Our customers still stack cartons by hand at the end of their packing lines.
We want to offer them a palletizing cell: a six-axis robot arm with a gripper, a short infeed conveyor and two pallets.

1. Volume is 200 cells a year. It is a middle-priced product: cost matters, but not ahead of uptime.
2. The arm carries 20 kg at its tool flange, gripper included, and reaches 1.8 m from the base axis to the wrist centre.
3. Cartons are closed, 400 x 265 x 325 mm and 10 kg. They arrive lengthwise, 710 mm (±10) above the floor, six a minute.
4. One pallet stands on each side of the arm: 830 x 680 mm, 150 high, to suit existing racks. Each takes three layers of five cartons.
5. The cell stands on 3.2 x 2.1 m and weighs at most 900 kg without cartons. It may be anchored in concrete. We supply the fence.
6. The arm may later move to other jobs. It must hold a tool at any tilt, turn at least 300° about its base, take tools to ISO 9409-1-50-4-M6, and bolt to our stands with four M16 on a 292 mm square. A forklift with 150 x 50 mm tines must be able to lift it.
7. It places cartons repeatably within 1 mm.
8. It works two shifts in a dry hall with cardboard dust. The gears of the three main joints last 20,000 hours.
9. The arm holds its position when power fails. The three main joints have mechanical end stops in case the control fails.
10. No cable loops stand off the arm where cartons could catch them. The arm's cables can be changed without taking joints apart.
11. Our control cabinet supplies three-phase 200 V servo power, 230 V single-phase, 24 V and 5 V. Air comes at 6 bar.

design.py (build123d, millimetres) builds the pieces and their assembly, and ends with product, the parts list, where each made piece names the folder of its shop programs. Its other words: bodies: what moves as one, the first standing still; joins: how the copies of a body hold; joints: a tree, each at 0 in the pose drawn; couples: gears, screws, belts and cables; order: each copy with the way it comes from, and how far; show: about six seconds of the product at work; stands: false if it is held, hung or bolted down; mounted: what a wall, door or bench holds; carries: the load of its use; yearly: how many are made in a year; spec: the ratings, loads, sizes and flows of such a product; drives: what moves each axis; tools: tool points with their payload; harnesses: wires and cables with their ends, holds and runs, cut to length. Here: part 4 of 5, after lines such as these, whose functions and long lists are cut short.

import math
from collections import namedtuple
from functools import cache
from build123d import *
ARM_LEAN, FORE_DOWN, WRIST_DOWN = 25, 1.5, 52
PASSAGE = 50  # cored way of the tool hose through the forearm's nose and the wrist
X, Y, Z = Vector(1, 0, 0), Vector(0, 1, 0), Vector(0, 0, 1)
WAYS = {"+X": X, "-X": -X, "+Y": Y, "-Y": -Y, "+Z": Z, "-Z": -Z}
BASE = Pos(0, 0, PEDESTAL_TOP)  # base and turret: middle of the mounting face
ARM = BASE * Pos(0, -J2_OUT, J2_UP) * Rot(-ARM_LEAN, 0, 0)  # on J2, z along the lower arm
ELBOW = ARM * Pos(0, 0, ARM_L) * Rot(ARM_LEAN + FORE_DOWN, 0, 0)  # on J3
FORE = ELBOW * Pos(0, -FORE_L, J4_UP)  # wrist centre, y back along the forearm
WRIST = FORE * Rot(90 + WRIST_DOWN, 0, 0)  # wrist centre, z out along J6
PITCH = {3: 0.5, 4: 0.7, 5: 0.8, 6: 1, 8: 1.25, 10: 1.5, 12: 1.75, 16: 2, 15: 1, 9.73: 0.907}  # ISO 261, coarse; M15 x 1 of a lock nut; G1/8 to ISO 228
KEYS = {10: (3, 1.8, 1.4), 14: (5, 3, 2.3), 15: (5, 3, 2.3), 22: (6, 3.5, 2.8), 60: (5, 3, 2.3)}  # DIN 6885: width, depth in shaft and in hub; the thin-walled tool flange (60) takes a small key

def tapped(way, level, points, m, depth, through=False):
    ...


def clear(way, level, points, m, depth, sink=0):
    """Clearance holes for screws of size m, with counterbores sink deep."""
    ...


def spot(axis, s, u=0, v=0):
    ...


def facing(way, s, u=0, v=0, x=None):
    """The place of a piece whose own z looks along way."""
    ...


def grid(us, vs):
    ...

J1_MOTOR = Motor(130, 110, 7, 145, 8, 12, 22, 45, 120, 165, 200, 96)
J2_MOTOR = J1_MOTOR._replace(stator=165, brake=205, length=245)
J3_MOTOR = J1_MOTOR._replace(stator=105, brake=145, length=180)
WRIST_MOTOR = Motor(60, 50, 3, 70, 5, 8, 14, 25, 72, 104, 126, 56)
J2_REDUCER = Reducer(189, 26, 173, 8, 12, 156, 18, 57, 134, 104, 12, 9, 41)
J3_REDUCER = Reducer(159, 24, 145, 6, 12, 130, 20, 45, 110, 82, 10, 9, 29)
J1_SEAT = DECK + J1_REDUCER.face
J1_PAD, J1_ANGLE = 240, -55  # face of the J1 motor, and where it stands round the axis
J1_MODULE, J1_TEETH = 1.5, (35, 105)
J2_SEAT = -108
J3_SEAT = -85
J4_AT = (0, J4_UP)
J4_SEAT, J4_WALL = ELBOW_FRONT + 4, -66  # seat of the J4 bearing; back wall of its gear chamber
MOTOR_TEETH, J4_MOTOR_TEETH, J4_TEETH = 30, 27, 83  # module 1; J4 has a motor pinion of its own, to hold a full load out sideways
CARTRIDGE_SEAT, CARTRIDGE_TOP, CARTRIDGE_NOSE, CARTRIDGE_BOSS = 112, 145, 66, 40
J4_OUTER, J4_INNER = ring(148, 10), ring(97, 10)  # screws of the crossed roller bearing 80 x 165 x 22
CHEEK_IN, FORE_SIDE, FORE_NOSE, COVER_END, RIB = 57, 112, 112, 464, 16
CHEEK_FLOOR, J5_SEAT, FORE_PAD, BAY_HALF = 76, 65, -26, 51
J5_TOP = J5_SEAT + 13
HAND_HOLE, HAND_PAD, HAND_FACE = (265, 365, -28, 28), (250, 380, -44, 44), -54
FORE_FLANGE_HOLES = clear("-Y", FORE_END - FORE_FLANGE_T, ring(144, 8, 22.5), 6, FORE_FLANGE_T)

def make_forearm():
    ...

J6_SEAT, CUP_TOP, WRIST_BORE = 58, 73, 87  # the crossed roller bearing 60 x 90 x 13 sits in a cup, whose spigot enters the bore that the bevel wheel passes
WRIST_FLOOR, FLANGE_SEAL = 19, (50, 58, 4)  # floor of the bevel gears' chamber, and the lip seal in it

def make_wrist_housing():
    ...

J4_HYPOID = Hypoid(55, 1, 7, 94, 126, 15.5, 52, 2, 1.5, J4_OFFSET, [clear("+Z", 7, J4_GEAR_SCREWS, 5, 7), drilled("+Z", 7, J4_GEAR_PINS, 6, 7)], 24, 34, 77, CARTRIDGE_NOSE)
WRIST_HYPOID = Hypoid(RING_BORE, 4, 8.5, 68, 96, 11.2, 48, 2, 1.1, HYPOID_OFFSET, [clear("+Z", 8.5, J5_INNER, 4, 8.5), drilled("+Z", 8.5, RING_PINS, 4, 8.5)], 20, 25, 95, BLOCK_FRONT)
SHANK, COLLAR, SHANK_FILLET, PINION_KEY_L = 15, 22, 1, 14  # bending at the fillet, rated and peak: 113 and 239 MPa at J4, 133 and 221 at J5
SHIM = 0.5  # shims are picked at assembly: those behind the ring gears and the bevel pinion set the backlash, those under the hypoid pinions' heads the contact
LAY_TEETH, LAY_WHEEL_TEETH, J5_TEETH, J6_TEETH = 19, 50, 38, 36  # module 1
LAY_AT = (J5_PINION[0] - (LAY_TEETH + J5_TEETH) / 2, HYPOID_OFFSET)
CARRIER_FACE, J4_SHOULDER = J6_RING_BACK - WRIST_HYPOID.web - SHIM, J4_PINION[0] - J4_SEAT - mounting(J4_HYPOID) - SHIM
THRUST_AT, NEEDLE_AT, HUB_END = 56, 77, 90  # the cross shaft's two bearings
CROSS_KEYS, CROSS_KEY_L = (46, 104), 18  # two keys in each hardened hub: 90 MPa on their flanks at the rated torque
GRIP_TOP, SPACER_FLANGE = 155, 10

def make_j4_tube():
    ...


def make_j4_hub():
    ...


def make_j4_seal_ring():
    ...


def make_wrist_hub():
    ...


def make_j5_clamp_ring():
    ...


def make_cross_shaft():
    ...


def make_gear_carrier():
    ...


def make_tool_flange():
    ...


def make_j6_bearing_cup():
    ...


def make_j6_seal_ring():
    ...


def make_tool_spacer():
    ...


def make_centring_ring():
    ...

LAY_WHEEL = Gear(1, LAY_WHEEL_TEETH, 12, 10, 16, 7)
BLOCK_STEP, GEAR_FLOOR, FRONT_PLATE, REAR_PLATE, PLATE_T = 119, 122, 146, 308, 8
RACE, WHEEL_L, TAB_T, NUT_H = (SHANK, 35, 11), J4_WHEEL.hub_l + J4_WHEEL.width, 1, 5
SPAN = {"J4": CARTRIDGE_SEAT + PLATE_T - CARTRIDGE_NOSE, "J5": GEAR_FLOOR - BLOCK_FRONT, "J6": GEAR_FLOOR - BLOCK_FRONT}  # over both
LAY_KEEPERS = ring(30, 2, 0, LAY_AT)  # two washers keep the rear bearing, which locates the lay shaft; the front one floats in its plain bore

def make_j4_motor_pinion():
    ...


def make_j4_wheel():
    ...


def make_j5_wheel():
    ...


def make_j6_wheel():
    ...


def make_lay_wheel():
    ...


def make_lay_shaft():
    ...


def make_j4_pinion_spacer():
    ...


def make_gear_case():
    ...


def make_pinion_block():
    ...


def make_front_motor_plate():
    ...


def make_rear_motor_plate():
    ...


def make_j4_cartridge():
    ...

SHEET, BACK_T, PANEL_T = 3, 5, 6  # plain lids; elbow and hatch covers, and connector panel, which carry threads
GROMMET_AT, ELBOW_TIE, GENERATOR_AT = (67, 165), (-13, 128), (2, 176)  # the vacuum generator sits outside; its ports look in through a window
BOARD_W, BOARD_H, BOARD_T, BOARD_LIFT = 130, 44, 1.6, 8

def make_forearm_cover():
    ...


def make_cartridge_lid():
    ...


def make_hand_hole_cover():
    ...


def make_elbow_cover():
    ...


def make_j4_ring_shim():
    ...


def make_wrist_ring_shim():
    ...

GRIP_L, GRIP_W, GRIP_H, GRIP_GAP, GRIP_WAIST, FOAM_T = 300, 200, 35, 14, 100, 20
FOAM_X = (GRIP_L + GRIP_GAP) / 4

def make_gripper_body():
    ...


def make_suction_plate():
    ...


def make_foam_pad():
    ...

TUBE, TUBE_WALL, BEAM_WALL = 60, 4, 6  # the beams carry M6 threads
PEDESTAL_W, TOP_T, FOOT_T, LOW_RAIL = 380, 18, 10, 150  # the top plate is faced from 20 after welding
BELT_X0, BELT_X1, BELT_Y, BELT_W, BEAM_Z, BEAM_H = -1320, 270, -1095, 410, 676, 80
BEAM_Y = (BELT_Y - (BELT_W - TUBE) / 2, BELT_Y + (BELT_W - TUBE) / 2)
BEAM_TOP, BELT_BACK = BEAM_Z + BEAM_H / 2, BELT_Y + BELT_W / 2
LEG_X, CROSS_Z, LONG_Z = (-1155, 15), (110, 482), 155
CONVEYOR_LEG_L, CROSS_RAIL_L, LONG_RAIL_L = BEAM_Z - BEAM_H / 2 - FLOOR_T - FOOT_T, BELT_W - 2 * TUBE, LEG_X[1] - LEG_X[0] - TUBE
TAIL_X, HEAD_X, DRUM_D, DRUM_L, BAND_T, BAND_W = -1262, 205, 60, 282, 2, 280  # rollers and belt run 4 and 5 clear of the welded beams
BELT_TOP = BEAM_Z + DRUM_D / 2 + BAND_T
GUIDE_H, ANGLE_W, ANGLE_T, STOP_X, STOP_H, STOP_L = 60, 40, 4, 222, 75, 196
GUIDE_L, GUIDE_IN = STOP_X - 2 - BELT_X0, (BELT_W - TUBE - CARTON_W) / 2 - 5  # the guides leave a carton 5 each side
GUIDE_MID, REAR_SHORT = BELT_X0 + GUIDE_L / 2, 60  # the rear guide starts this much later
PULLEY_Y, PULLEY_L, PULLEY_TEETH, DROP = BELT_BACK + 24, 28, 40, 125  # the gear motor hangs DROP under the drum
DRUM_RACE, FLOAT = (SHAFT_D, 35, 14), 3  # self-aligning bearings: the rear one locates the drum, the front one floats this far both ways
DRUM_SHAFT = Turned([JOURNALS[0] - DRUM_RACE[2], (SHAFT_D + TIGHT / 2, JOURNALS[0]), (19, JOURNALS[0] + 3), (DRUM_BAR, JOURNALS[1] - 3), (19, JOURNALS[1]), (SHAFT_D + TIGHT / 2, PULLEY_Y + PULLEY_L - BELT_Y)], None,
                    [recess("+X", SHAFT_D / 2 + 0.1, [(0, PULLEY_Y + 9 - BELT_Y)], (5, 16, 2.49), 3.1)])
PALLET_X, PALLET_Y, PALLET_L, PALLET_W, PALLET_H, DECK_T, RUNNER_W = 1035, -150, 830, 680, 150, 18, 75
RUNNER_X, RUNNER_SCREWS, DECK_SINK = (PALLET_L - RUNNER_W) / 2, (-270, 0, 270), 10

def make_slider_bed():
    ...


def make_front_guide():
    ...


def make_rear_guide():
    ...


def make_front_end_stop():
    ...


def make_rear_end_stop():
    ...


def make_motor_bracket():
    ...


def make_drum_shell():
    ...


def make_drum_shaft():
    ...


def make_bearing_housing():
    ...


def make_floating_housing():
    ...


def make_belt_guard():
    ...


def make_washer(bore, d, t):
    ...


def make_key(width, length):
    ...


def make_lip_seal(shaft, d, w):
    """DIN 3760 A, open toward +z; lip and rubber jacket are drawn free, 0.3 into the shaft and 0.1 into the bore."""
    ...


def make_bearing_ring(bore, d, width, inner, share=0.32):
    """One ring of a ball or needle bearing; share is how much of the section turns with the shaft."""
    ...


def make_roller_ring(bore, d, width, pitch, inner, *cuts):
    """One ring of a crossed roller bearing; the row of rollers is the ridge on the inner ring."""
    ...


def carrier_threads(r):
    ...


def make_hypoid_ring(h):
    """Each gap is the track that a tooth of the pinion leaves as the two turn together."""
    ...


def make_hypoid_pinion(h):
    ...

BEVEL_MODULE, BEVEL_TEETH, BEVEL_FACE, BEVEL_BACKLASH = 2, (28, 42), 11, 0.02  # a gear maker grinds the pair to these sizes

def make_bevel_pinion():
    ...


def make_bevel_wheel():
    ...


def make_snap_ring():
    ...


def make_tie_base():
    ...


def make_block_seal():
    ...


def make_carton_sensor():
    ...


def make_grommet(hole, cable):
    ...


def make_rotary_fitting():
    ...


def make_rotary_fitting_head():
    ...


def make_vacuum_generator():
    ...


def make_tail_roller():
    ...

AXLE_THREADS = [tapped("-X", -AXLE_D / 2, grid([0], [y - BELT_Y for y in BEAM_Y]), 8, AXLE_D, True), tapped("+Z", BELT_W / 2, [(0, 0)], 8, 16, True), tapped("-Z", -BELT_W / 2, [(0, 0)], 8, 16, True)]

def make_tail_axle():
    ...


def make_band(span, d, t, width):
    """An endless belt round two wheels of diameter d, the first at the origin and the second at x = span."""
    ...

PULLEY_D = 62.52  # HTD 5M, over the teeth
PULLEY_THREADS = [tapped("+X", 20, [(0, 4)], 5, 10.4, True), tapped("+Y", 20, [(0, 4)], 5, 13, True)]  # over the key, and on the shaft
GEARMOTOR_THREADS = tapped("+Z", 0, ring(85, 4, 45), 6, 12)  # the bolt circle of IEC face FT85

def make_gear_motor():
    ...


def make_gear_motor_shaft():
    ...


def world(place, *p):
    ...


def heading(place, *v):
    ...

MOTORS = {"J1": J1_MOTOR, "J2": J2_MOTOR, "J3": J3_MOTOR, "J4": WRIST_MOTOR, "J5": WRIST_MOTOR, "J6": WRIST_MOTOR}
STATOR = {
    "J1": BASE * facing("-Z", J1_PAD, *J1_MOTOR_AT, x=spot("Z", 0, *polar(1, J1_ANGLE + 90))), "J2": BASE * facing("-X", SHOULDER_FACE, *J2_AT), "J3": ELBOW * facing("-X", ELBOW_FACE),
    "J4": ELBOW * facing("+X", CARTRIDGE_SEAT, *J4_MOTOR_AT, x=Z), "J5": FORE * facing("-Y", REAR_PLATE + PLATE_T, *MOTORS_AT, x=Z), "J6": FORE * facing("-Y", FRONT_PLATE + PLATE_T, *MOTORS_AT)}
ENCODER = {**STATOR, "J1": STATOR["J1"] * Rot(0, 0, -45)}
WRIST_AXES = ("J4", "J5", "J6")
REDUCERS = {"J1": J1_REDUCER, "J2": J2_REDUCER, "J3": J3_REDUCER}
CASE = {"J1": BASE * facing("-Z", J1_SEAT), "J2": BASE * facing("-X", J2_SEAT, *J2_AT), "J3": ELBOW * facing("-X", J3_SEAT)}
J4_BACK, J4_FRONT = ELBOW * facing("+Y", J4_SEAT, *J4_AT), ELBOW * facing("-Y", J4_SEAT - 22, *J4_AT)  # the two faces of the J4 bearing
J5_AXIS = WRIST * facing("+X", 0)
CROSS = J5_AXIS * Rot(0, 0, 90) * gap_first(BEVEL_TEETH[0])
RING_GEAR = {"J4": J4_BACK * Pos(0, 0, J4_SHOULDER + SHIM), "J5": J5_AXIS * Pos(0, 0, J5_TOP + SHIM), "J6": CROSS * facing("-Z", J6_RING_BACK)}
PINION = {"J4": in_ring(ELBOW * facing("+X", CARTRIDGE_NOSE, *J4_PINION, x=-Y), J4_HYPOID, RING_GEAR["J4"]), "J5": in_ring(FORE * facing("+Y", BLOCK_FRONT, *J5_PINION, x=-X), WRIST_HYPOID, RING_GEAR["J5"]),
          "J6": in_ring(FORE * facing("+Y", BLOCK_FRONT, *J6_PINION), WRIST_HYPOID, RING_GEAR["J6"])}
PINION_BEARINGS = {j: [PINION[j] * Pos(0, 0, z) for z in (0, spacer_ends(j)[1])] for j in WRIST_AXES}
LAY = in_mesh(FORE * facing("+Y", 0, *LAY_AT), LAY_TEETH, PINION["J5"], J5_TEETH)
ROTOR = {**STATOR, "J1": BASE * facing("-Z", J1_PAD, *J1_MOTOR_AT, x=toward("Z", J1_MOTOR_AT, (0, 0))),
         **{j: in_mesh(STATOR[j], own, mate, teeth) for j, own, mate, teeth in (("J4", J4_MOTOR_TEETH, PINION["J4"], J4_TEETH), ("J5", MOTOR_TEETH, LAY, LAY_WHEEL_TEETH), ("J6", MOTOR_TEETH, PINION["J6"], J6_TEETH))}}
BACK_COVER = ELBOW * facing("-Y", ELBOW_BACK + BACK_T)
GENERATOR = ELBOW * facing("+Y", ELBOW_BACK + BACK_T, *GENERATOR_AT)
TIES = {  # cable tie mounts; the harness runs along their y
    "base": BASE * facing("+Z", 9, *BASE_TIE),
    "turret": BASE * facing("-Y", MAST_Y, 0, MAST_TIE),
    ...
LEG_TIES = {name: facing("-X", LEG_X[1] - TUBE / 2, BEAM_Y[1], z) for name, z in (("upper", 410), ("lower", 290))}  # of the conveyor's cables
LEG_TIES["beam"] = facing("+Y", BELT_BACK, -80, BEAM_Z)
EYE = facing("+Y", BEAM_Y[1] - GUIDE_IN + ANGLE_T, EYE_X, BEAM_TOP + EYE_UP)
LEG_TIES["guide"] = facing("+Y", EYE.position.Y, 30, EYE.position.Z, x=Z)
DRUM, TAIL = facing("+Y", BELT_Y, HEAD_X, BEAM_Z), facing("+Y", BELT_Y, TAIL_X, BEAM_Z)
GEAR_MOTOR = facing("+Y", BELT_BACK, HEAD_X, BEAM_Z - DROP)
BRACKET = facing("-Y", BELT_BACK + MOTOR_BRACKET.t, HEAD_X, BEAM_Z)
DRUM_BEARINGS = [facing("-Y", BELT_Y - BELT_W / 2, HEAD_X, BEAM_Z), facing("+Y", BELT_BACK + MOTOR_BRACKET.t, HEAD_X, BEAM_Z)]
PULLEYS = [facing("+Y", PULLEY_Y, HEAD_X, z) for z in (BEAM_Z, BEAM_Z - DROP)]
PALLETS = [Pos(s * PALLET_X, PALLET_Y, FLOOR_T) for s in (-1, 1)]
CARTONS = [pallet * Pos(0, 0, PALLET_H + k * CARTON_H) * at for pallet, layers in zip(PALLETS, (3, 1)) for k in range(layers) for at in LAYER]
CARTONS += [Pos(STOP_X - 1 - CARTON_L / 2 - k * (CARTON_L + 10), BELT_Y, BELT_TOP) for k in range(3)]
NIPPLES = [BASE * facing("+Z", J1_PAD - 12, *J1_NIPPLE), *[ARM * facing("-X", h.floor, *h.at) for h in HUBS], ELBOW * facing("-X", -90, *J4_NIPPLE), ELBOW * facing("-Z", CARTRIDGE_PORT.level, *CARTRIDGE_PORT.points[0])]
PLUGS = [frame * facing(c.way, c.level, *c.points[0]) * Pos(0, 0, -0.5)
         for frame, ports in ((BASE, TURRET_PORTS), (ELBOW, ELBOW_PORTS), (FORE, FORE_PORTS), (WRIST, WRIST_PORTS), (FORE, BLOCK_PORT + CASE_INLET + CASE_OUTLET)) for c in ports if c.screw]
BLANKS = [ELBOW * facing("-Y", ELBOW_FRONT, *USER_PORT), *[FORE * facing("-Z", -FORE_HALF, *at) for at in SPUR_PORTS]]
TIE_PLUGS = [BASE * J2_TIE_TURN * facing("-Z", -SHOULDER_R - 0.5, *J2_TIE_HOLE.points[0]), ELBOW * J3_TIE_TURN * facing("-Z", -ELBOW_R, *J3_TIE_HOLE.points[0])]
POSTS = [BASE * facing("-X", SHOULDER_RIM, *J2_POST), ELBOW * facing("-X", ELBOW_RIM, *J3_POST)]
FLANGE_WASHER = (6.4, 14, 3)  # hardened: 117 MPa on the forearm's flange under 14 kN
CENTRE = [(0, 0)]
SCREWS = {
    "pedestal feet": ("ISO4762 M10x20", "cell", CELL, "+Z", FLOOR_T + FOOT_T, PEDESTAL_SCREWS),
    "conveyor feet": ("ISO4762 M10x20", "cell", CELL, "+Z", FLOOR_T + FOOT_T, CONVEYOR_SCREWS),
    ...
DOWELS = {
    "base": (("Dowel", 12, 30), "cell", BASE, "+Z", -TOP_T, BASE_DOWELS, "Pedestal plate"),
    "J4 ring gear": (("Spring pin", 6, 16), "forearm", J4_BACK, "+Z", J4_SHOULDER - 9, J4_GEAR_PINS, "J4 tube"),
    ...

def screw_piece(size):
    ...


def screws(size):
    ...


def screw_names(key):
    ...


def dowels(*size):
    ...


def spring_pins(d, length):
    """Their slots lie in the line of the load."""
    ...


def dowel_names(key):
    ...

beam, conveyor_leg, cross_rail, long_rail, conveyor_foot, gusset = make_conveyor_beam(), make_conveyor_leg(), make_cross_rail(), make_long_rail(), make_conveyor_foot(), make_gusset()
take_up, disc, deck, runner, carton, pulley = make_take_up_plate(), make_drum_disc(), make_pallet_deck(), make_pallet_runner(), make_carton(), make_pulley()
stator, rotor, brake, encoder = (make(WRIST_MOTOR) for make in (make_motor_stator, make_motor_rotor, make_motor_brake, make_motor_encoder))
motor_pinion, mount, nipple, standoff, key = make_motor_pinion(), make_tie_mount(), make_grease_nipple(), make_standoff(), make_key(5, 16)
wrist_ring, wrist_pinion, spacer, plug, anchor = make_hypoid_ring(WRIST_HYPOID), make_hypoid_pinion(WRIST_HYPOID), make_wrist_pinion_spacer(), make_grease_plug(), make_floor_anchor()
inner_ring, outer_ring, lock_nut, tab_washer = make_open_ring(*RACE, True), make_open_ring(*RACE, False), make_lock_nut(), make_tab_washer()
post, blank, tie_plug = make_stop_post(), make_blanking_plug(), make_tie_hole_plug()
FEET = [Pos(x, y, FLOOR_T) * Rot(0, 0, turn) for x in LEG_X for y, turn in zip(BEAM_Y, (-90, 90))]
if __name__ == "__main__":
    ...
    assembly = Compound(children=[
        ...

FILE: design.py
        BACK_COVER * make_elbow_cover(),  # Elbow cover-1
        BACK_COVER * Pos(*GROMMET_AT) * make_grommet(32, 6.8),  # Grommet-1
        GENERATOR * make_vacuum_generator(),  # Vacuum generator-1
        *[at * blank for at in BLANKS],  # Blanking plug
        *[at * tie_plug for at in TIE_PLUGS],  # Tie hole plug
        ELBOW * make_j4_cartridge(),  # J4 cartridge-1
        ELBOW * facing("+X", CARTRIDGE_TOP) * make_cartridge_lid(),  # Cartridge lid-1
        *[STATOR[j] * stator for j in WRIST_AXES],  # Wrist motor stator
        *[ROTOR[j] * rotor for j in WRIST_AXES],  # Wrist motor rotor
        *[STATOR[j] * brake for j in WRIST_AXES],  # Wrist motor brake
        *[ENCODER[j] * encoder for j in WRIST_AXES],  # Wrist motor encoder
        ROTOR["J4"] * Pos(0, 0, WRIST_MOTOR.pilot_h + 1) * make_j4_motor_pinion(),  # J4 motor pinion-1
        *[ROTOR[j] * Pos(0, 0, WRIST_MOTOR.pilot_h + 1) * motor_pinion for j in WRIST_AXES[1:]],  # Motor pinion
        PINION["J4"] * make_hypoid_pinion(J4_HYPOID),  # J4 hypoid pinion-1
        PINION["J4"] * Pos(0, 0, SPAN["J4"]) * make_j4_wheel(),  # J4 wheel-1
        *[PINION[j] * Pos(SHANK / 2 - KEYS[SHANK][1], 0, SPAN[j] + 8) * make_key(5, PINION_KEY_L) for j in WRIST_AXES],  # Pinion key
        *[at * inner_ring for j in WRIST_AXES for at in PINION_BEARINGS[j]],  # Pinion bearing inner ring
        *[at * outer_ring for j in WRIST_AXES for at in PINION_BEARINGS[j]],  # Pinion bearing outer ring
        *[PINION[j] * Pos(0, 0, SPAN[j] + WHEEL_L) * tab_washer for j in WRIST_AXES],  # Tab washer
        *[PINION[j] * Pos(0, 0, SPAN[j] + WHEEL_L + TAB_T) * lock_nut for j in WRIST_AXES],  # Lock nut
        *[PINION[j] * Pos(0, 0, -SHIM) * make_washer(SHANK + 2 * SHANK_FILLET, 24, SHIM) for j in WRIST_AXES],  # Pinion shim
        PINION["J4"] * make_j4_pinion_spacer(),  # J4 pinion spacer-1
        *[PINION[j] * spacer for j in WRIST_AXES[1:]],  # Wrist pinion spacer
        J4_BACK * make_j4_tube(),  # J4 tube-1
        J4_BACK * Pos(0, 0, J4_SHOULDER) * make_j4_ring_shim(),  # J4 ring shim-1
        RING_GEAR["J4"] * make_hypoid_ring(J4_HYPOID),  # J4 ring gear-1
        J4_BACK * Pos(0, 0, -22) * make_roller_ring(80, 165, 22, 124, True, tapped("+Z", 22, J4_INNER, 5, 22, True)),  # J4 bearing inner ring-1
        J4_BACK * Pos(0, 0, -22) * make_roller_ring(80, 165, 22, 124, False, clear("-Z", 0, J4_OUTER, 5, 22, 5.4)),  # J4 bearing outer ring-1
        J4_FRONT * make_j4_seal_ring(),  # J4 seal ring-1
        J4_FRONT * facing("-Z", 16) * make_lip_seal(110, 130, 12),  # J4 lip seal-1
        J4_FRONT * make_j4_hub(),  # J4 hub-1
        *[at * make_lip_seal(55, 70, 8) for at in (ELBOW * facing("-Y", J4_WALL + 8, *J4_AT), FORE * facing("+X", CHEEK_IN - 0.5))],  # Small lip seal
        FORE * make_forearm(),  # Forearm-1
        *[FORE * facing("-Y", FORE_FLANGE_HOLES.level, *p) * make_washer(*FLANGE_WASHER) for p in FORE_FLANGE_HOLES.points],  # Washer M6
        FORE * make_forearm_cover(),  # Forearm cover-1
        FORE * facing("-X", HAND_FACE) * make_hand_hole_cover(),  # Hand hole cover-1
        FORE * facing("+Y", FORE_NOSE) * make_grommet(PASSAGE, 9),  # Nose grommet-1
        FORE * make_pinion_block(),  # Pinion block-1
        FORE * Pos(0, FRONT_PLATE, 0) * make_front_motor_plate(),  # Front motor plate-1
        FORE * Pos(0, REAR_PLATE, 0) * make_rear_motor_plate(),  # Rear motor plate-1
        FORE * make_gear_case(),  # Gear case-1
        FORE * make_block_seal(),  # Block seal-1
        *[PINION[j] * wrist_pinion for j in WRIST_AXES[1:]],  # Wrist hypoid pinion
        PINION["J5"] * Pos(0, 0, SPAN["J5"]) * make_j5_wheel(),  # J5 wheel-1
        PINION["J6"] * Pos(0, 0, SPAN["J6"]) * make_j6_wheel(),  # J6 wheel-1
        LAY * make_lay_shaft(),  # Lay shaft-1
        LAY * facing("-Z", REAR_PLATE + 1) * make_lay_wheel(),  # Lay wheel-1
        LAY * Pos(5 - KEYS[10][1], 0, REAR_PLATE - 10) * make_key(3, 10),  # Small key-1
        LAY * Pos(0, 0, REAR_PLATE + 1) * make_washer(10, 13, 1),  # Shim ring-1
        LAY * Pos(0, 0, FRONT_PLATE) * make_bearing_ring(12, 24, 6, True),  # Front lay bearing inner ring-1
        LAY * Pos(0, 0, FRONT_PLATE) * make_bearing_ring(12, 24, 6, False),  # Front lay bearing outer ring-1
        LAY * Pos(0, 0, REAR_PLATE + 2) * make_bearing_ring(10, 22, 6, True),  # Rear lay bearing inner ring-1
        LAY * Pos(0, 0, REAR_PLATE + 2) * make_bearing_ring(10, 22, 6, False),  # Rear lay bearing outer ring-1
        *[FORE * facing("+Y", REAR_PLATE + PLATE_T, *p) * make_washer(4.3, 12, 1) for p in (LAY_AT, *LAY_KEEPERS)],  # End washer M4
        *[at * make_washer(5.5, 18, 2) for at in [ROTOR[j] * Pos(0, 0, 26) for j in WRIST_AXES] + [CROSS * Pos(0, 0, 117)]],  # End washer M5
        *[at * make_washer(9, 28, 3) for at in (ROTOR["J1"] * Pos(0, 0, 46), TAIL * facing("+Z", BELT_W / 2), TAIL * facing("-Z", -BELT_W / 2))],  # End washer M8
        FORE * facing("+X", J5_SEAT) * make_roller_ring(50, 80, 13, 64.3, False),  # J5 bearing outer ring-1
        J5_AXIS * Pos(0, 0, J5_SEAT) * make_roller_ring(50, 80, 13, 64.3, True),  # J5 bearing inner ring-1
        FORE * facing("+X", 0) * make_j5_clamp_ring(),  # J5 clamp ring-1
        *[RING_GEAR[j] * wrist_ring for j in WRIST_AXES[1:]],  # Wrist ring gear
        *[at * make_wrist_ring_shim() for at in (J5_AXIS * Pos(0, 0, J5_TOP), CROSS * Pos(0, 0, CARRIER_FACE))],  # Wrist ring shim
        J5_AXIS * make_wrist_hub(),  # Wrist hub-1
        CROSS * make_cross_shaft(),  # Cross shaft-1
        CROSS * make_gear_carrier(),  # Gear carrier-1
        CROSS * make_bevel_pinion(),  # Bevel pinion-1
        CROSS * Pos(0, 0, THRUST_AT - SHIM) * make_washer(15, 21, SHIM),  # Bevel shim-1
        CROSS * Pos(0, 0, THRUST_AT) * make_bearing_ring(15, 28, 20, True, 0.5),  # Combined bearing inner ring-1
        CROSS * Pos(0, 0, THRUST_AT + 1) * make_bearing_ring(15, 28, 18, False, 0.5),  # Combined bearing outer ring-1
        CROSS * Pos(0, 0, NEEDLE_AT - 1) * make_washer(15, 21, 1),  # Cross shaft shim-1
        CROSS * Pos(0, 0, NEEDLE_AT) * make_bearing_ring(15, 28, 13, True, 0.5),  # Needle bearing inner ring-1
        CROSS * Pos(0, 0, NEEDLE_AT) * make_bearing_ring(15, 28, 13, False, 0.5),  # Needle bearing outer ring-1
        *[CROSS * Rot(0, 0, turn) * Pos(4.5, 0, z) * make_key(5, CROSS_KEY_L) for z, turn in grid(CROSS_KEYS, (0, 180))],  # Cross shaft key
        *[at * key for at in (WRIST * Pos(27, 0, 46), DRUM * Pos(4.5, 0, DRUM_SHAFT.cuts[0].points[0][1]))],  # Key
        WRIST * make_wrist_housing(),  # Wrist housing-1
        WRIST * make_j6_bearing_cup(),  # J6 bearing cup-1
        WRIST * Pos(0, 0, J6_SEAT) * make_roller_ring(60, 90, 13, 74.2, False),  # J6 bearing outer ring-1
        WRIST * Pos(0, 0, J6_SEAT) * make_roller_ring(60, 90, 13, 74.2, True),  # J6 bearing inner ring-1
        WRIST * make_j6_seal_ring(),  # J6 seal ring-1
        WRIST * make_bevel_wheel(),  # Bevel wheel-1
        WRIST * make_snap_ring(),  # Snap ring-1
        WRIST * make_tool_flange(),  # Tool flange-1
        WRIST * Pos(0, 0, WRIST_FLOOR - 4.5) * make_lip_seal(*FLANGE_SEAL),  # Flange seal-1
        WRIST * make_tool_spacer(),  # Tool spacer-1
        WRIST * make_centring_ring(),  # Centring ring-1
        WRIST * make_gripper_body(),  # Gripper body-1
        WRIST * facing("-Z", GRIP_TOP + 3) * make_rotary_fitting(),  # Rotary fitting-1
        WRIST * facing("-Z", GRIP_TOP + 3) * make_rotary_fitting_head(),  # Rotary fitting head-1
        WRIST * Pos(0, 0, GRIP_TOP + GRIP_H) * make_suction_plate(),  # Suction plate-1
        *[WRIST * Rot(0, 0, turn) * Pos(FOAM_X, 0, GRIP_TOP + GRIP_H + SHEET) * make_foam_pad() for turn in (0, 180)],  # Foam pad
        *dowels(4, 16),  # Dowel 4x16
        *dowels(4, 20),  # Dowel 4x20
        *dowels(6, 16),  # Dowel 6x16
        *dowels(12, 30),  # Dowel 12x30
        *spring_pins(4, 16),  # Spring pin 4x16
        *spring_pins(6, 16),  # Spring pin 6x16
        *[at * mount for at in TIES.values()],  # Tie mount
        *[at * make_tie_base() for at in LEG_TIES.values()],  # Tie base
        *[at * nipple for at in NIPPLES],  # Grease nipple
        *[at * plug for at in PLUGS],  # Grease plug
        *[Pos(0, y, BEAM_Z) * beam for y in BEAM_Y],  # Conveyor beam
        *[at * Pos(0, 0, FOOT_T) * conveyor_leg for at in FEET],  # Conveyor leg
        *[facing("+Y", BELT_Y - CROSS_RAIL_L / 2, x, z) * cross_rail for x, z in grid(LEG_X, CROSS_Z)],  # Cross rail
        *[facing("+X", LEG_X[0] + TUBE / 2, y, LONG_Z) * long_rail for y in BEAM_Y],  # Long rail
        *[at * conveyor_foot for at in FEET],  # Conveyor foot
        *[at * facing("-Y", y, 0, FOOT_T) * gusset for at in FEET for y in (-18, 24)],  # Gusset
        Pos(0, BELT_Y, BELT_TOP - BAND_T - SHEET) * make_slider_bed(),  # Slider bed-1
        Pos(GUIDE_MID, BEAM_Y[0] + GUIDE_IN, BEAM_TOP) * Rot(0, 0, 180) * make_front_guide(),  # Front guide-1
        Pos(GUIDE_MID, BEAM_Y[1] - GUIDE_IN, BEAM_TOP) * make_rear_guide(),  # Rear guide-1
        EYE * make_carton_sensor(),  # Carton sensor-1
        Pos(STOP_X, BEAM_Y[0] + (STOP_L - TUBE) / 2, BEAM_TOP) * Rot(0, 0, -90) * make_front_end_stop(),  # Front end stop-1
        Pos(STOP_X, BEAM_Y[1] - (STOP_L - TUBE) / 2, BEAM_TOP) * Rot(0, 0, -90) * make_rear_end_stop(),  # Rear end stop-1
        *[facing("-X", BELT_X0, y, BEAM_Z) * take_up for y in BEAM_Y],  # Take up plate
        TAIL * make_tail_axle(),  # Tail axle-1
        TAIL * make_tail_roller(),  # Tail roller-1
        DRUM * make_drum_shaft(),  # Drum shaft-1
        DRUM * make_drum_shell(),  # Drum shell-1
        *[DRUM * Pos(0, 0, z) * disc for z in (4 - DRUM_L / 2, DRUM_L / 2 - 12)],  # Drum disc
        DRUM_BEARINGS[0] * make_floating_housing(),  # Floating housing-1
        DRUM_BEARINGS[1] * make_bearing_housing(),  # Bearing housing-1
        *[at * Pos(0, 0, z) * make_bearing_ring(*DRUM_RACE, True) for at, z in zip(DRUM_BEARINGS, (FLOAT, 0))],  # Drum bearing inner ring
        *[at * Pos(0, 0, z) * make_bearing_ring(*DRUM_RACE, False) for at, z in zip(DRUM_BEARINGS, (FLOAT, 0))],  # Drum bearing outer ring
        TAIL * make_band(HEAD_X - TAIL_X, DRUM_D, BAND_T, BAND_W),  # Conveyor belt-1
        BRACKET * make_motor_bracket(),  # Motor bracket-1

        GEAR_MOTOR * make_gear_motor(),  # Gear motor-1
        GEAR_MOTOR * make_gear_motor_shaft(),  # Gear motor shaft-1
        *[at * pulley for at in PULLEYS],  # Pulley
        facing("+Y", PULLEY_Y + 18, HEAD_X, BEAM_Z, x=-Z) * make_band(DROP, PULLEY_D, 1.7, 15),  # Timing belt-1
        BRACKET * facing("-Z", 0) * make_belt_guard(),  # Belt guard-1
        *[at * Pos(0, 0, PALLET_H - DECK_T) * deck for at in PALLETS],  # Pallet deck
        *[at * Pos(x, 0) * runner for at in PALLETS for x in (-RUNNER_X, RUNNER_X)],  # Pallet runner
        *[at * carton for at in CARTONS],  # Carton
        *screws("ISO4762 M4x10"),  # Cap screw M4x10
        *screws("ISO4762 M4x12"),  # Cap screw M4x12
        *screws("ISO4762 M4x16"),  # Cap screw M4x16
        *screws("ISO4762 M4x20"),  # Cap screw M4x20
        *screws("ISO4762 M4x35"),  # Cap screw M4x35
        *screws("ISO4762 M5x10"),  # Cap screw M5x10
        *screws("ISO4762 M5x16"),  # Cap screw M5x16
        *screws("ISO4762 M5x30"),  # Cap screw M5x30
        *screws("ISO4762 M5x45"),  # Cap screw M5x45
        *screws("ISO4762 M5x50"),  # Cap screw M5x50
        *screws("ISO4762 M6x10"),  # Cap screw M6x10
        *screws("ISO4762 M6x12"),  # Cap screw M6x12
        *screws("ISO4762 M6x16"),  # Cap screw M6x16
        *screws("ISO4762 M6x20"),  # Cap screw M6x20
        *screws("ISO4762 M6x25"),  # Cap screw M6x25
        *screws("ISO4762 M6x35"),  # Cap screw M6x35
        *screws("ISO4762 M8x25"),  # Cap screw M8x25
        *screws("ISO4762 M8x40"),  # Cap screw M8x40
        *screws("ISO4762 M8x80"),  # Cap screw M8x80
        *screws("ISO4762 M8x100"),  # Cap screw M8x100
        *screws("ISO4762 M10x20"),  # Cap screw M10x20
        *screws("ISO4762 M10x35"),  # Cap screw M10x35
        *screws("ISO4762 M12x35"),  # Cap screw M12x35
        *screws("ISO4762 M12x40"),  # Cap screw M12x40
        *screws("ISO4762 M16x45"),  # Cap screw M16x45
        *screws("ISO7380 M3x6"),  # Button screw M3x6
        *screws("ISO7380 M3x8"),  # Button screw M3x8
        *screws("ISO7380 M3x12"),  # Button screw M3x12
        *screws("ISO7380 M4x8"),  # Button screw M4x8
        *screws("ISO7380 M4x10"),  # Button screw M4x10
        *screws("ISO7380 M4x12"),  # Button screw M4x12
        *screws("ISO7380 M4x16"),  # Button screw M4x16
        *screws("ISO7380 M5x12"),  # Button screw M5x12
        *screws("ISO7380 M8x16"),  # Button screw M8x16
        *screws("ISO10642 M4x10"),  # Countersunk screw M4x10
        *screws("ISO10642 M4x16"),  # Countersunk screw M4x16
        *screws("ISO4026 M5x10"),  # Set screw M5x10
        *screws("WOOD 5x50"),  # Wood screw 5x50
    ])


# ---------------------------------------------------------------- the product
YELLOW, BLACK, BLUE, GREEN, WHITE, GREY = "#e2c52a paint", "#1b1b1d paint", "#1c2f7c paint", "#4a9a6c paint", "#ececee paint", "#6b7488 paint"
S235, C45, GEAR_STEEL, ALU, SHEET_ALU, CAST_ALU = "mild steel S235", "steel C45", "case-hardening steel 16MnCr5", "aluminium 6061-T6", "aluminium 5052-H32", "aluminium A356"
MADE = [  # material, finish, pieces
    ("cast iron", BLACK, ["Base"]), ("ductile iron", YELLOW, ["Turret"]), (CAST_ALU, YELLOW, ["Lower arm", "Elbow housing", "Forearm"]), (CAST_ALU, BLACK, ["Wrist housing"]),
    (S235, GREEN, ["Floor plate"]), (S235, BLACK, ["Fork pocket", "Connector panel", "Motor bracket"]), ("structural steel S355", BLACK, ["Cable mast", "J1 stop"]),
    (S235, "zinc steel", ["Drum shell", "Drum disc", "Drum shaft", "Bearing housing", "Floating housing"]), (S235, "steel", ["J4 pinion spacer", "Wrist pinion spacer"]), ("stainless steel 304", "steel", ["J4 ring shim", "Wrist ring shim"]),
    (S235, BLUE, ["Pedestal plate", "Pedestal leg", "Pedestal rail", "Pedestal foot", "Conveyor beam", "Conveyor leg", "Cross rail", "Long rail", "Conveyor foot", "Gusset", "Slider bed", "Take up plate"]),
    (C45, "blackened steel", ["Cable tube", "J4 tube", "Wrist hub", "J5 clamp ring", "Tool flange", "Centring ring"]), (C45, YELLOW, ["J4 hub"]), ("alloy steel 42CrMo4", "blackened steel", ["Cross shaft", "Gear carrier"]),
    (GEAR_STEEL, "steel", ["J1 pinion", "Motor pinion", "J4 motor pinion", "J4 wheel", "J5 wheel", "J6 wheel", "Lay wheel", "Lay shaft"]),
    (ALU, YELLOW, ["Forearm cover"]), (ALU, BLACK, ["J4 seal ring", "J6 seal ring", "J4 cartridge", "Tool spacer"]), (ALU, "aluminium", ["Pinion block", "Front motor plate", "Rear motor plate", "Gear case"]),
    (ALU, GREY, ["Gripper body"]), ("aluminium 6063-T6", GREY, ["Front guide", "Rear guide"]), ("aluminium 6063-T6", WHITE, ["Front end stop", "Rear end stop"]),
    (SHEET_ALU, YELLOW, ["Shoulder cap", "Elbow cap", "Elbow cover", "Hand hole cover"]), (SHEET_ALU, BLACK, ["Cartridge lid"]), (SHEET_ALU, "aluminium", ["Suction plate"]), ("foam", "#2c3342 plastic", ["Foam pad"]),
    ("ABS", "white plastic", ["Belt guard"]), ("plywood", "pine", ["Pallet deck"]), ("pine", "pine", ["Pallet runner"]), ("FR4", "green plastic", ["Encoder board"]),
    (ALU, BLACK, ["J6 bearing cup"]), (ALU, YELLOW, ["J2 hatch cover", "J3 hatch cover"]), ("structural steel S355", "blackened steel", ["Stop post"])]


def threads(*cuts):
    return [{"male": False, "d": c.d, "pitch": PITCH[c.d], "from": list(spot(c.way, c.level, *p)), "to": list(spot(c.way, c.level, *p) - WAYS[c.way] * c.depth)} for c in cuts for p in c.points]


def stud(d, length, top=0):
    return [{"male": True, "d": d, "pitch": PITCH[d], "from": [0, 0, top], "to": [0, 0, top - length]}]


def bought(name, grams, material="steel", finish="steel", **more):
    return {"bought": name, "material": material, "finish": finish, "grams": grams, **more}


def motor(piece, m, name, grams):
    name = f"AC servo motor {name}, 200 V, frame {m.frame}, with shaft seal, 24 V brake and absolute encoder"
    return {f"{piece} motor stator": bought(name, grams[0], finish=BLACK), f"{piece} motor rotor": bought(name, grams[1], threads=threads(tapped("+Z", m.shaft_l, CENTRE, m.screw, 2.6 * m.screw))),
            f"{piece} motor brake": bought(name, grams[2], finish=BLACK), f"{piece} motor encoder": bought(name, grams[3], "PBT-GF30", "black plastic")}


def reducer(j, name, gear, grams):
    return {f"{j} reducer case": bought(name, grams[0]), f"{j} reducer carrier": bought(name, grams[1], threads=threads(carrier_threads(REDUCERS[j]))), f"{j} {gear}": bought(name, grams[2]),
            f"{j} case seal": {"bought": f"ORING {REDUCERS[j].spigot - 4}x2.5"}}


def bearing(piece, name, grams=None, **inner):
    if not grams:
        return {f"{piece} inner ring": {"bought": name}, f"{piece} outer ring": {"bought": name}}
    return {f"{piece} inner ring": bought(name, grams[0], "bearing steel", "ground steel", **inner), f"{piece} outer ring": bought(name, grams[1], "bearing steel", "ground steel")}


def hypoid(piece, h, grams):
    name = f"hypoid reducer gear set {h.teeth}:{h.starts}, ring {h.d}, carburized and lapped as a pair"
    return {f"{piece} ring gear": bought(name, grams[0]), f"{piece} hypoid pinion": bought(name, grams[1], threads=stud(SHANK, NUT_H + TAB_T + 2, h.shank))}


def lip_seal(size, grams):
    return bought(f"rotary shaft seal {size}, type A, nbr", grams, "rubber", "black rubber")


GEAR_MOTOR_NAME = "inline gear motor 230 V 90 W, 100 rpm, 7 N m, with capacitor and thermal protector"
PIECES = {
    **{name: {"folder": name.lower().replace(" ", "_"), "material": material, "finish": finish} for material, finish, names in MADE for name in names},
    **{screw_piece(s[0]): {"bought": s[0]} for s in SCREWS.values()},
    **motor("J1", J1_MOTOR, "2 kW, 6.4 N m at 3000 rpm, 4500 at most, 9 A", (5900, 2500, 1500, 300)), **motor("J2", J2_MOTOR, "3 kW, 9.6 N m at 3000 rpm, 4500 at most, 14 A", (8200, 3500, 1500, 300)),
    **motor("J3", J3_MOTOR, "1.5 kW, 4.8 N m at 3000 rpm, 4500 at most, 7 A", (4600, 2000, 1400, 300)), **motor("Wrist", WRIST_MOTOR, "400 W, 1.27 N m at 3000 rpm, 5000 at most, 2.5 A", (820, 380, 330, 70)),
    **reducer("J1", "hollow cycloidal reducer, size 100 C, 36.75 to 1, 980 N m, with centre gear", "centre gear", (8200, 10300, 2300)),
    **reducer("J2", "cycloidal reducer, size 100 N, 141 to 1, 1000 N m at 15 rpm, 2500 starting, with input gear", "input gear", (5200, 6500, 450)),
    **reducer("J3", "cycloidal reducer, size 42 N, 126 to 1, 412 N m, with input gear", "input gear", (2900, 3400, 620)),
    **hypoid("J4", J4_HYPOID, (800, 195)), **hypoid("Wrist", WRIST_HYPOID, (250, 180)),
    "Bevel pinion": bought("bevel gear, module 2, 28 teeth, hardened and ground, bore 15 K5 with two keyways", 170), "Bevel wheel": bought("bevel gear, module 2, 42 teeth, hardened and ground, bore 60 with keyway", 400),
    **bearing("Centre bearing", "thin section bearing 80 x 100 x 10, radial, 15 kN", (60, 90)), **bearing("Drum bearing", "self-aligning ball bearing 2202 2RS, 15 x 35 x 14", (20, 38)),
    **bearing("Pinion bearing", "angular contact ball bearing 7202 B, open, 15 x 35 x 11, 8.8 kN", (21, 24)),
    "Lock nut": bought("slotted lock nut KM2, M15 x 1, DIN 981", 10, threads=threads(tapped("+Z", NUT_H, CENTRE, SHANK, NUT_H))), "Tab washer": bought("tab washer MB2, DIN 5406", 2),
    **bearing("Combined bearing", "needle roller and angular contact ball bearing NKIB 5902, 15 x 28 x 20", (24, 28)), **bearing("Needle bearing", "needle roller bearing NA 4902, 15 x 28 x 13", (15, 19)),
    **bearing("Front lay bearing", "BEARING 6901"), **bearing("Rear lay bearing", "BEARING 6900"),  # both sealed on both sides (2RS)
    **bearing("J4 bearing", "bolted crossed roller bearing 80 x 165 x 22, static 50.9 kN", (1150, 1450), threads=threads(tapped("+Z", 22, J4_INNER, 5, 22))),
    **bearing("J5 bearing", "crossed roller bearing 50 x 80 x 13, split outer ring, 20.9 kN", (113, 157)),
    **bearing("J6 bearing", "crossed roller bearing 60 x 90 x 13, split outer ring, 24.3 kN", (127, 173)),
    "J4 lip seal": lip_seal("110 x 130 x 12", 90), "Small lip seal": lip_seal("55 x 70 x 8", 25), "Medium lip seal": lip_seal("70 x 85 x 8", 30),
    "Flange seal": lip_seal("50 x 58 x 4", 3.5), "Motor seal": {"bought": "ORING 106x2.5"}, "Block seal": bought("round cord sealing ring 84 x 2.5, nbr 70", 1.6, "rubber", "black rubber"),
    **{f"Dowel {d}x{length}": {"bought": f"ISO2338 {d}x{length}"} for (kind, d, length), *_ in DOWELS.values() if kind == "Dowel"}, "Cross shaft key": bought("round-ended key 5 x 5 x 18, DIN 6885, hardened", 3.3),
    **{f"Spring pin {d}x16": bought(f"slotted spring pin ISO 8752 {d} x 16, heavy duty, {shear} kN", grams, "spring steel", "oiled spring steel") for d, shear, grams in ((4, 11.24, 0.93), (6, 26.04, 2.1))},
    "Key": bought("round-ended key 5 x 5 x 16, DIN 6885", 3), "Pinion key": bought("round-ended key 5 x 5 x 14, DIN 6885", 2.5), "Small key": bought("round-ended key 3 x 3 x 10, DIN 6885", 0.7),
    "Shim ring": bought("shim ring 10 x 13 x 1", 0.4), "Snap ring": bought("plain shaft circlip SW 56 x 1.5, groove 54.8 x 1.6", 4.7, "spring steel", "blackened steel", flexible=True),
    "Bevel shim": bought("shim ring 15 x 21 x 0.5, DIN 988", 0.7), "Pinion shim": bought("shim ring 17 x 24 x 0.5, DIN 988", 0.9), "Cross shaft shim": bought("shim ring 15 x 21 x 1, DIN 988", 1.3), "Washer M12": {"bought": "ISO7089 M12"}, "Washer M10": {"bought": "ISO7089 M10"},
    "Grease plug": bought("taper screw plug DIN906 R1/8, steel, hexagon socket 5", 3.6, finish="blackened steel", threads=stud(9.73, 8)),
    **{f"{j} felt ring": bought("self-adhesive wool felt strip 3 x 5.5, cut to length", grams, "felt", "dark grey paint") for j, grams in (("J2", 5), ("J3", 4))},
    "Washer M6": bought("hardened thick washer 6.4 x 14 x 3, 45 HRC", 2.9, finish="blackened steel"), "Stop buffer": bought("urethane bush 32 x 40 x 56, 90 Shore A", 32, "rubber", "black rubber"),
    "Nose grommet": bought("rubber membrane grommet for a 50 hole in a 5 wall, hose 8", 17, "rubber", "black rubber"), "Blanking plug": bought("rubber blanking plug for a 20 hole", 4, "rubber", "black rubber"),
    "Tie hole plug": bought("rubber blanking plug for a 25 hole", 6, "rubber", "black rubber"),
    "Floor anchor": bought("bonded concrete anchor M16 x 165, with nut and washer", 110, finish="zinc steel"),
    "Carton sensor": bought("flat photoelectric sensor with background suppression, range 50, 24 V 0.5 W, with lead", 15, "PBT-GF30", "black plastic"),
    "End washer M4": bought("large washer ISO 7093 M4", 0.8), "End washer M5": bought("extra large washer ISO 7094 M5", 3.6), "End washer M8": bought("extra large washer ISO 7094 M8", 13),
    "Tie mount": bought("screw-on cable tie mount 14 x 20, M4", 1.5, "PA6", "black plastic"), "Grommet": bought("split rubber grommet for a 32 hole in 5 sheet, cable 7", 7, "rubber", "black rubber"),
    "Tie base": bought("self-adhesive cable tie mount 28 x 28", 2.5, "PA6", "black plastic"),
    "Grease nipple": bought("cone-head grease nipple M6", 3, threads=stud(6, 5.5)),
    "Standoff": bought("brass board standoff M3 x 8, male-female", 1.8, "brass", "brass", threads=stud(3, 6) + threads(tapped("+Z", BOARD_LIFT, CENTRE, 3, 6))),
    "Power socket": bought("heavy-duty panel socket, size 10 B, modular, 250 V, 8 crimp contacts of 16 A, 34 of 10 A and a leading earth contact", 230, "aluminium", "grey paint"),
    "Signal socket": bought("M23 flange socket, 17 pins", 50, "brass", "nickel"), "Air inlet": bought("push-in bulkhead fitting G1/8, 6 mm tube both sides, 10 bar", 20, "brass", "nickel", threads=stud(9.73, 12)),
    "Rotary fitting": bought("rotary push-in fitting on ball bearings G1/8, 8 mm tube, for vacuum", 17, "brass", "nickel", threads=stud(9.73, 6)),
    "Rotary fitting head": bought("rotary push-in fitting on ball bearings G1/8, 8 mm tube, for vacuum", 18, "brass", "nickel"),
    "Battery case": bought("panel battery case with lid and 4 alkaline AA cells, 6 V, with leads", 190, "ABS", "black plastic"),
    "Vacuum generator": bought("two-stage vacuum generator, 100 l/min, with suction filter, silencer, check valve, normally open suction valve, blow-off valve and vacuum switch, 24 V 3 W", 150, "PA6-GF30", "grey plastic"),
    "Tail axle": bought("conveyor idler roller 60 x 282 on ball bearings, tapped axle 16", 850, threads=threads(*AXLE_THREADS)), "Tail roller": bought("conveyor idler roller 60 x 282 on ball bearings, tapped axle 16", 1100),
    "Gear motor": bought(GEAR_MOTOR_NAME, 4300, "aluminium", WHITE, threads=threads(GEARMOTOR_THREADS)), "Gear motor shaft": bought(GEAR_MOTOR_NAME, 170),
    "Pulley": bought("timing pulley HTD 5M, 40 teeth, 15 mm belt, bore 15, keyway", 176, "aluminium", "aluminium", threads=threads(*PULLEY_THREADS)),
    "Timing belt": bought("timing belt round-tooth 5 mm, 15 wide, endless, 450 long, 90 teeth", 23, "rubber", "black rubber", flexible=True),
    "Conveyor belt": bought("conveyor belt, rubber on fabric, 280 x 2, with a spiral lace", 2000, "rubber", "white plastic", flexible=True),
    "Carton": bought("filled carton 400 x 265 x 325", 10000, "card", "#b59a84 paint", prop=True)}


def copies(piece, *numbers):
    return [f"{piece}-{n}" for n in numbers]


def first(*pieces):
    return [f"{p}-1" for p in pieces]


def rings(piece, n=1):
    return [f"{piece} inner ring-{n}", f"{piece} outer ring-{n}"]


def pinion_races(j, *sides):
    """The rings of a hypoid pinion's front and rear bearing."""
    n = 2 * WRIST_AXES.index(j) + 1
    return [f"Pinion bearing {side} ring-{k}" for k in (n, n + 1) for side in sides]


def motor_parts(j, *parts):
    piece, n = (j, 1) if j in REDUCERS else ("Wrist", WRIST_AXES.index(j) + 1)
    return [f"{piece} motor {part}-{n}" for part in parts or ("stator", "brake", "encoder")]


def hypoid_pinion(j):
    return {"J4": "J4 hypoid pinion-1", "J5": "Wrist hypoid pinion-1", "J6": "Wrist hypoid pinion-2"}[j]


SPACERS = {"J4": "J4 pinion spacer-1", "J5": "Wrist pinion spacer-1", "J6": "Wrist pinion spacer-2"}
MOTOR_PINIONS = {"J4": "J4 motor pinion-1", "J5": "Motor pinion-1", "J6": "Motor pinion-2"}
J2_WASHERS, J3_WASHERS = (copies(f"Washer M{r.out_screw}", *range(1, r.out_count + 1)) for r in (J2_REDUCER, J3_REDUCER))
FLOOR_ANCHORS, FLANGE_WASHERS, FORE_BLANKS = copies("Floor anchor", 1, 2, 3, 4), copies("Washer M6", *range(1, 9)), copies("Blanking plug", 2, 3, 4)
BODIES = {
    "cell": first("Floor plate"),
    "turret": [*first("Turret", "Stop post", "Stop buffer", "Cable mast", "J1 reducer case", "J1 case seal", "Centre bearing outer ring", "Medium lip seal", "J2 reducer case", "J2 case seal", "Grease nipple"),
               *motor_parts("J1"), *motor_parts("J2"), *copies("Motor seal", 1, 2), *copies("Tie mount", 2, 3), *copies("Grease plug", 1, 2), "Tie hole plug-1"],
    "lower arm": [*first("Lower arm", "J2 felt ring", "J3 felt ring", "J2 hatch cover", "J3 hatch cover", "J2 reducer carrier", "J3 reducer carrier", "Shoulder cap", "Elbow cap"), *copies("Tie mount", 4, 5), *copies("Grease nipple", 2, 3), *J2_WASHERS, *J3_WASHERS],
    "elbow": [*first("Elbow housing", "J3 reducer case", "J3 case seal", "Elbow cover", "Grommet", "J4 cartridge", "Cartridge lid", "J4 bearing outer ring", "J4 seal ring", "J4 lip seal", "Small lip seal"),
              *motor_parts("J3"), *motor_parts("J4"), "Motor seal-3", *copies("Grease nipple", 4, 5), *pinion_races("J4", "outer"), "Stop post-2", "Stop buffer-2", "Vacuum generator-1",
              "Blanking plug-1", "Tie hole plug-2", *copies("Tie mount", 6, 7, 11), *copies("Grease plug", 3, 4)],
    "forearm": [*first("Forearm", "Forearm cover", "J4 hub", "J4 tube", "J4 ring gear", "J4 ring shim", "J4 bearing inner ring", "Pinion block", "Front motor plate", "Rear motor plate", "J5 bearing outer ring",
                       "Front lay bearing outer ring", "Rear lay bearing outer ring", "J5 clamp ring", "Gear case", "Block seal", "Nose grommet", "Hand hole cover"), *motor_parts("J5"), *motor_parts("J6"),
                *pinion_races("J5", "outer"), *pinion_races("J6", "outer"), *copies("Grease plug", 5, 6, 9, 10, 11), "Small lip seal-2", *copies("Tie mount", 8, 9, 10), *copies("End washer M4", 2, 3), *FLANGE_WASHERS, *FORE_BLANKS],
    "wrist": [*first("Wrist housing", "Wrist hub", "J5 bearing inner ring", "Wrist ring gear", "Wrist ring shim", "J6 bearing cup", "J6 bearing outer ring", "J6 seal ring", "Flange seal", "Rotary fitting head", "Combined bearing outer ring", "Needle bearing outer ring"),
              "Medium lip seal-2", *copies("Grease plug", 7, 8)],  # only its hose keeps the rotary fitting's head from turning with the flange
    "flange": [*first("Tool flange", "J6 bearing inner ring", "Bevel wheel", "Snap ring", "Tool spacer", "Centring ring", "Gripper body", "Rotary fitting", "Suction plate"), *copies("Foam pad", 1, 2), "Key-1"],
    "centre gear": first("J1 centre gear", "Centre bearing inner ring"), "J1 rotor": first("J1 motor rotor", "J1 pinion", "End washer M8"),
    "J2 rotor": first("J2 motor rotor", "J2 input gear"), "J3 rotor": first("J3 motor rotor", "J3 input gear"),
    **{f"{j} rotor": [*motor_parts(j, "rotor"), MOTOR_PINIONS[j], f"End washer M5-{k + 1}"] for k, j in enumerate(WRIST_AXES)},
    **{f"{j} pinion": [hypoid_pinion(j), f"{j} wheel-1", SPACERS[j], f"Pinion shim-{k + 1}", f"Pinion key-{k + 1}", f"Tab washer-{k + 1}", f"Lock nut-{k + 1}", *pinion_races(j, "inner")] for k, j in enumerate(WRIST_AXES)},
    "lay shaft": first("Lay shaft", "Lay wheel", "Small key", "Shim ring", "Front lay bearing inner ring", "Rear lay bearing inner ring", "End washer M4"),
    "cross shaft": [*first("Cross shaft", "Gear carrier", "Bevel pinion", "Bevel shim", "Combined bearing inner ring", "Cross shaft shim", "Needle bearing inner ring"), "Wrist ring gear-2", "Wrist ring shim-2", "End washer M5-4", *copies("Cross shaft key", 1, 2, 3, 4)],
    "drum": [*first("Drum shaft", "Drum shell", "Pulley"), *copies("Drum disc", 1, 2), *copies("Drum bearing inner ring", 1, 2), "Key-2"],
    "tail roller": first("Tail roller"), "gear motor shaft": ["Gear motor shaft-1", "Pulley-2"]}
for key_, screw_ in SCREWS.items():
    BODIES[screw_[1]] += screw_names(key_)
for key_, dowel_ in DOWELS.items():
    BODIES[dowel_[1]] += dowel_names(key_)

LEG_PAIRS = [(1, 3), (3, 4), (4, 2), (2, 1)]  # the pedestal legs that each rail joins
WELDS = [
    *[(f"Pedestal leg-{n}", other) for n in (1, 2, 3, 4) for other in ("Pedestal plate-1", f"Pedestal foot-{n}")], *[(f"Pedestal rail-{k + 1}", f"Pedestal leg-{n}") for k in range(8) for n in LEG_PAIRS[k % 4]],
    *[(f"Conveyor leg-{n}", other) for n in (1, 2, 3, 4) for other in (f"Conveyor beam-{2 - n % 2}", f"Long rail-{2 - n % 2}", f"Conveyor foot-{n}", *copies("Cross rail", *((1, 2) if n < 3 else (3, 4))))],
    *[(f"Gusset-{k + 1}", f"Conveyor {part}-{k // 2 + 1}") for k in range(8) for part in ("leg", "foot")], *[("Slider bed-1", f"Conveyor beam-{n}") for n in (1, 2)],
    *[(f"Drum disc-{n}", other) for n in (1, 2) for other in first("Drum shaft", "Drum shell")]]
PRESSED = [
    ("Centre bearing outer ring-1", "Turret-1"), ("Centre bearing inner ring-1", "J1 centre gear-1"), ("Medium lip seal-1", "Turret-1"), ("J4 lip seal-1", "J4 seal ring-1"), ("Medium lip seal-2", "J6 seal ring-1"),
    ("Small lip seal-1", "Elbow housing-1"), ("Small lip seal-2", "Forearm-1"), ("J6 bearing inner ring-1", "Tool flange-1"), ("Bevel wheel-1", "Tool flange-1"),
    ("Flange seal-1", "Wrist housing-1"), *[(hub, "Cross shaft-1") for hub in first("Bevel pinion", "Combined bearing inner ring", "Needle bearing inner ring")],
    *[(race, "J4 cartridge-1" if j == "J4" else "Pinion block-1") for j in WRIST_AXES for race in pinion_races(j, "outer")], *[(f"{kind} bearing outer ring-1", "Wrist hub-1") for kind in ("Combined", "Needle")],
    *[(race, hypoid_pinion(j)) for j in WRIST_AXES for race in pinion_races(j, "inner")], ("Rear lay bearing outer ring-1", "Rear motor plate-1"), ("Front lay bearing inner ring-1", "Lay shaft-1"),
    ("Stop post-1", "Turret-1"), ("Stop post-2", "Elbow housing-1"), *[(f"Stop buffer-{n}", f"Stop post-{n}") for n in (1, 2)],
    ("Blanking plug-1", "Elbow housing-1"), *[(plug_, "Forearm-1") for plug_ in FORE_BLANKS], ("Tie hole plug-1", "Turret-1"), ("Tie hole plug-2", "Elbow housing-1"),
    *[(pin, f"{dowel[6]}-1") for key, dowel in DOWELS.items() for pin in dowel_names(key)], *[(ring_, "Drum shaft-1") for ring_ in copies("Drum bearing inner ring", 1, 2)]]
GLUED = [*[(pad, "Suction plate-1") for pad in copies("Foam pad", 1, 2)], *[(base, "Conveyor leg-4") for base in copies("Tie base", 1, 2)], ("Tie base-3", "Conveyor beam-2"), ("Tie base-4", "Rear guide-1"),
         *[(felt, "Lower arm-1") for felt in first("J2 felt ring", "J3 felt ring")],  # all self-adhesive
         ("Gear carrier-1", "Cross shaft-1")]  # anaerobic retaining compound of medium strength, oil-proof to 150 C; keys and end screw carry the load
# Liquid gasket seals the screwed faces of every grease chamber (carriers, seal rings, bearing cup, hubs, cartridge, lid, plates, forearm cover) and the suction plate; it is not listed as a join
RESTING = [*[(f"Pallet runner-{n}", "Floor plate-1") for n in (1, 2, 3, 4)], *[(f"Carton-{n}", "Pallet deck-1" if n < 6 else f"Carton-{n - 5}" if n < 16 else "Pallet deck-2" if n < 21 else "Conveyor belt-1") for n in range(1, 24)]]


def hinge(name, on, place, axis=(0, 0, 1), moves=None, travel=None):
    return {"name": name, "type": "hinge", "on": on, "moves": moves or name, "at": world(place, 0, 0, 0), "axis": heading(place, *axis), **({"range": travel} if travel else {})}


J3_DRAWN = ARM_LEAN + FORE_DOWN  # the forearm, down from square to the lower arm
# J3's range is given against the lower arm: 190 up and 80 down from square, where the forearm still clears the J2 motor at any J4.
# The ranges are those of the bare arm. In this cell the controller narrows them, so that arm and gripper clear floor, pedestal and each other
JOINTS = [
    hinge("J1", "cell", BASE * Pos(0, 0, J1_SEAT), moves="turret", travel=[-170, 170]), hinge("J2", "turret", ARM * Pos(J2_SEAT, 0, 0), (1, 0, 0), "lower arm", [ARM_LEAN - 100, ARM_LEAN + 160]),
    hinge("J3", "lower arm", ELBOW * Pos(J3_SEAT, 0, 0), (1, 0, 0), "elbow", [-190 - J3_DRAWN, 80 - J3_DRAWN]), hinge("J4", "elbow", J4_FRONT * Pos(0, 0, -11), moves="forearm", travel=[-200, 200]),
    hinge("J5", "forearm", J5_AXIS * Pos(0, 0, J5_SEAT + 7), moves="wrist", travel=[-140 - WRIST_DOWN, 140 - WRIST_DOWN]),  # 280 degrees, as a tool hose runs through the wrist
    hinge("J6", "wrist", WRIST * Pos(0, 0, J6_SEAT + 6), moves="flange", travel=[-450, 450]),
    hinge("centre gear", "turret", BASE * Pos(0, 0, J1_PAD - 16)), *[hinge(f"{j} rotor", on, ROTOR[j]) for j, on in zip(MOTORS, ("turret", "turret", "elbow", "elbow", "forearm", "forearm"))],
    *[hinge(f"{j} pinion", on, PINION[j] * Pos(0, 0, 4)) for j, on in zip(WRIST_AXES, ("elbow", "forearm", "forearm"))], hinge("lay shaft", "forearm", LAY * Pos(0, 0, FRONT_PLATE + 3)),
    hinge("cross shaft", "wrist", CROSS * Pos(0, 0, 70)), hinge("conveyor", "cell", DRUM, moves="drum"), hinge("tail roller", "cell", TAIL), hinge("gear motor shaft", "cell", GEAR_MOTOR)]


def couple(follows, drive, ratio, a, b, **more):
    return {"follows": follows, "drive": drive, "ratio": ratio, "between": [a, b], **more}


COUPLES = [
    couple("centre gear", "J1", 36.75, "J1 centre gear-1", "J1 reducer carrier-1", unit=True), couple("J1 rotor", "centre gear", J1_TEETH[1] / J1_TEETH[0], "J1 pinion-1", "J1 centre gear-1"),
    couple("J2 rotor", "J2", -141, "J2 input gear-1", "J2 reducer carrier-1", unit=True), couple("J3 rotor", "J3", 126, "J3 input gear-1", "J3 reducer carrier-1", unit=True),
    couple("J4 pinion", "J4", -J4_HYPOID.teeth / J4_HYPOID.starts, "J4 hypoid pinion-1", "J4 ring gear-1"), couple("J4 rotor", "J4 pinion", -J4_TEETH / J4_MOTOR_TEETH, MOTOR_PINIONS["J4"], "J4 wheel-1"),
    couple("J5 pinion", "J5", WRIST_HYPOID.teeth / WRIST_HYPOID.starts, "Wrist hypoid pinion-1", "Wrist ring gear-1"), couple("lay shaft", "J5 pinion", -J5_TEETH / LAY_TEETH, "Lay shaft-1", "J5 wheel-1"),
    couple("J5 rotor", "lay shaft", LAY_WHEEL.teeth / MOTOR_TEETH, MOTOR_PINIONS["J5"], "Lay wheel-1"), couple("cross shaft", "J6", -BEVEL_TEETH[1] / BEVEL_TEETH[0], "Bevel pinion-1", "Bevel wheel-1"),
    couple("J6 pinion", "cross shaft", -WRIST_HYPOID.teeth / WRIST_HYPOID.starts, "Wrist hypoid pinion-2", "Wrist ring gear-2", unit=True), couple("J6 rotor", "J6 pinion", J6_TEETH / MOTOR_TEETH, MOTOR_PINIONS["J6"], "J6 wheel-1"),
    {"follows": "gear motor shaft", "drive": "conveyor", "between": ["Pulley-2", "Pulley-1"], "belt": "Timing belt-1"}, {"follows": "tail roller", "drive": "conveyor", "between": ["Tail roller-1", "Drum shell-1"], "belt": "Conveyor belt-1"}]
# A reducer's catalogue torque gives 6000 h at a mean 15 rpm. J2's rating is what its motor holds without end; its reducer bears that for 6000 h up to a mean 10 rpm, and palletizing averages 4.
RATINGS = {"J1": (560, 1650, 195), "J2": (1120, 2500, 175), "J3": (410, 1020, 180), "J4": (71, 150, 360), "J5": (72, 120, 360), "J6": (38, 60, 550)}  # N m rated and at the amplifier's limit, degrees a second
DRIVES = [{"joint": j, "by": motor_parts(j, "stator", "rotor"), "rated": rated, "peak": peak, "speed": speed, "brake": True, **({"with": "J5"} if j == "J6" else {})} for j, (rated, peak, speed) in RATINGS.items()]
DRIVES.append({"joint": "conveyor", "by": first("Gear motor", "Gear motor shaft"), "rated": 7, "peak": 12, "speed": 600})


# ---------------------------------------------------------------- order of assembly
def put(names, frame=None, way="+Z", travel=300):
    names = [names] if isinstance(names, str) else list(names)
    return {"put": names, "from": heading(frame, *WAYS[way]), "travel": travel} if frame else {"put": names}


def led(names, frame, *moves):
    """A way in of several straight moves, given from its place outward."""
    return {"put": names, "path": [heading(frame, *move) for move in moves]}


def fix(key, travel=None):
    size, _, frame, way, _, _ = SCREWS[key]
    return put(screw_names(key), frame, way, travel or int(size.split("x")[-1]) + 60)


def pin(key):
    return put(dowel_names(key), *DOWELS[key][2:4])


def unit(name, steps, frame, way, travel=300):
    return [{"group": name, "steps": steps}, put("@" + name, frame, way, travel)]


def motor_unit(j, travel=300):
    """The motor gets its gear on the bench, and goes in along its shaft."""
    n = list(MOTORS).index(j) % 3 + 1
    gear = {"J1": ["J1 pinion-1", "End washer M8-1"], "J2": ["J2 input gear-1"], "J3": ["J3 input gear-1"]}.get(j, [MOTOR_PINIONS.get(j), f"End washer M5-{n}"])
    steps = [put(motor_parts(j, "stator", "rotor", "brake", "encoder")), *[put(p, ROTOR[j], "+Z", 80) for p in [f"Motor seal-{n}"] * (j in REDUCERS) + gear], fix(f"{j} input" if j in ("J2", "J3") else f"{j} pinion")]
    return [*unit(f"{j} motor", steps, STATOR[j], "-Z", travel), fix(f"{j} motor")]


def reducer_unit(j, *more):
    return [*unit(f"{j} reducer", [put(first(f"{j} reducer case", f"{j} reducer carrier", *more)), put(f"{j} case seal-1", CASE[j], "-Z", 120)], CASE[j], "+Z"), fix(f"{j} case")]


def pinion_steps(j):
    k, at, races = WRIST_AXES.index(j), PINION[j], pinion_races(j, "inner", "outer")
    return [put(races[:2], at, "-Z", 60), *unit(f"{j} pinion", [put(hypoid_pinion(j)), put(f"Pinion shim-{k + 1}", at, "+Z", 120)], at, "-Z", 120),
            put(SPACERS[j], at, "+Z", 120), put(races[2:], at, "+Z", 60),
            led([f"Pinion key-{k + 1}"], at, (5, 0, 0), (0, 0, 60)), put(f"{j} wheel-1", at, "+Z", 60), put(f"Tab washer-{k + 1}", at, "+Z", 40), put(f"Lock nut-{k + 1}", at, "+Z", 40)]


def tie_steps(name, travel=120):
    return [put(f"Tie mount-{list(TIES).index(name) + 1}", TIES[name], "+Z", travel), fix(f"tie {name}")]


def post_steps(n):
    return [put(f"Stop post-{n}", POSTS[n - 1]), put(f"Stop buffer-{n}", POSTS[n - 1])]


def hatch_steps(n):
    return [*unit(f"J{n} hatch", [put(f"J{n} hatch cover-1"), *tie_steps(f"loop{n}b")], ARM, "-X"), fix(f"hatch {n}")]
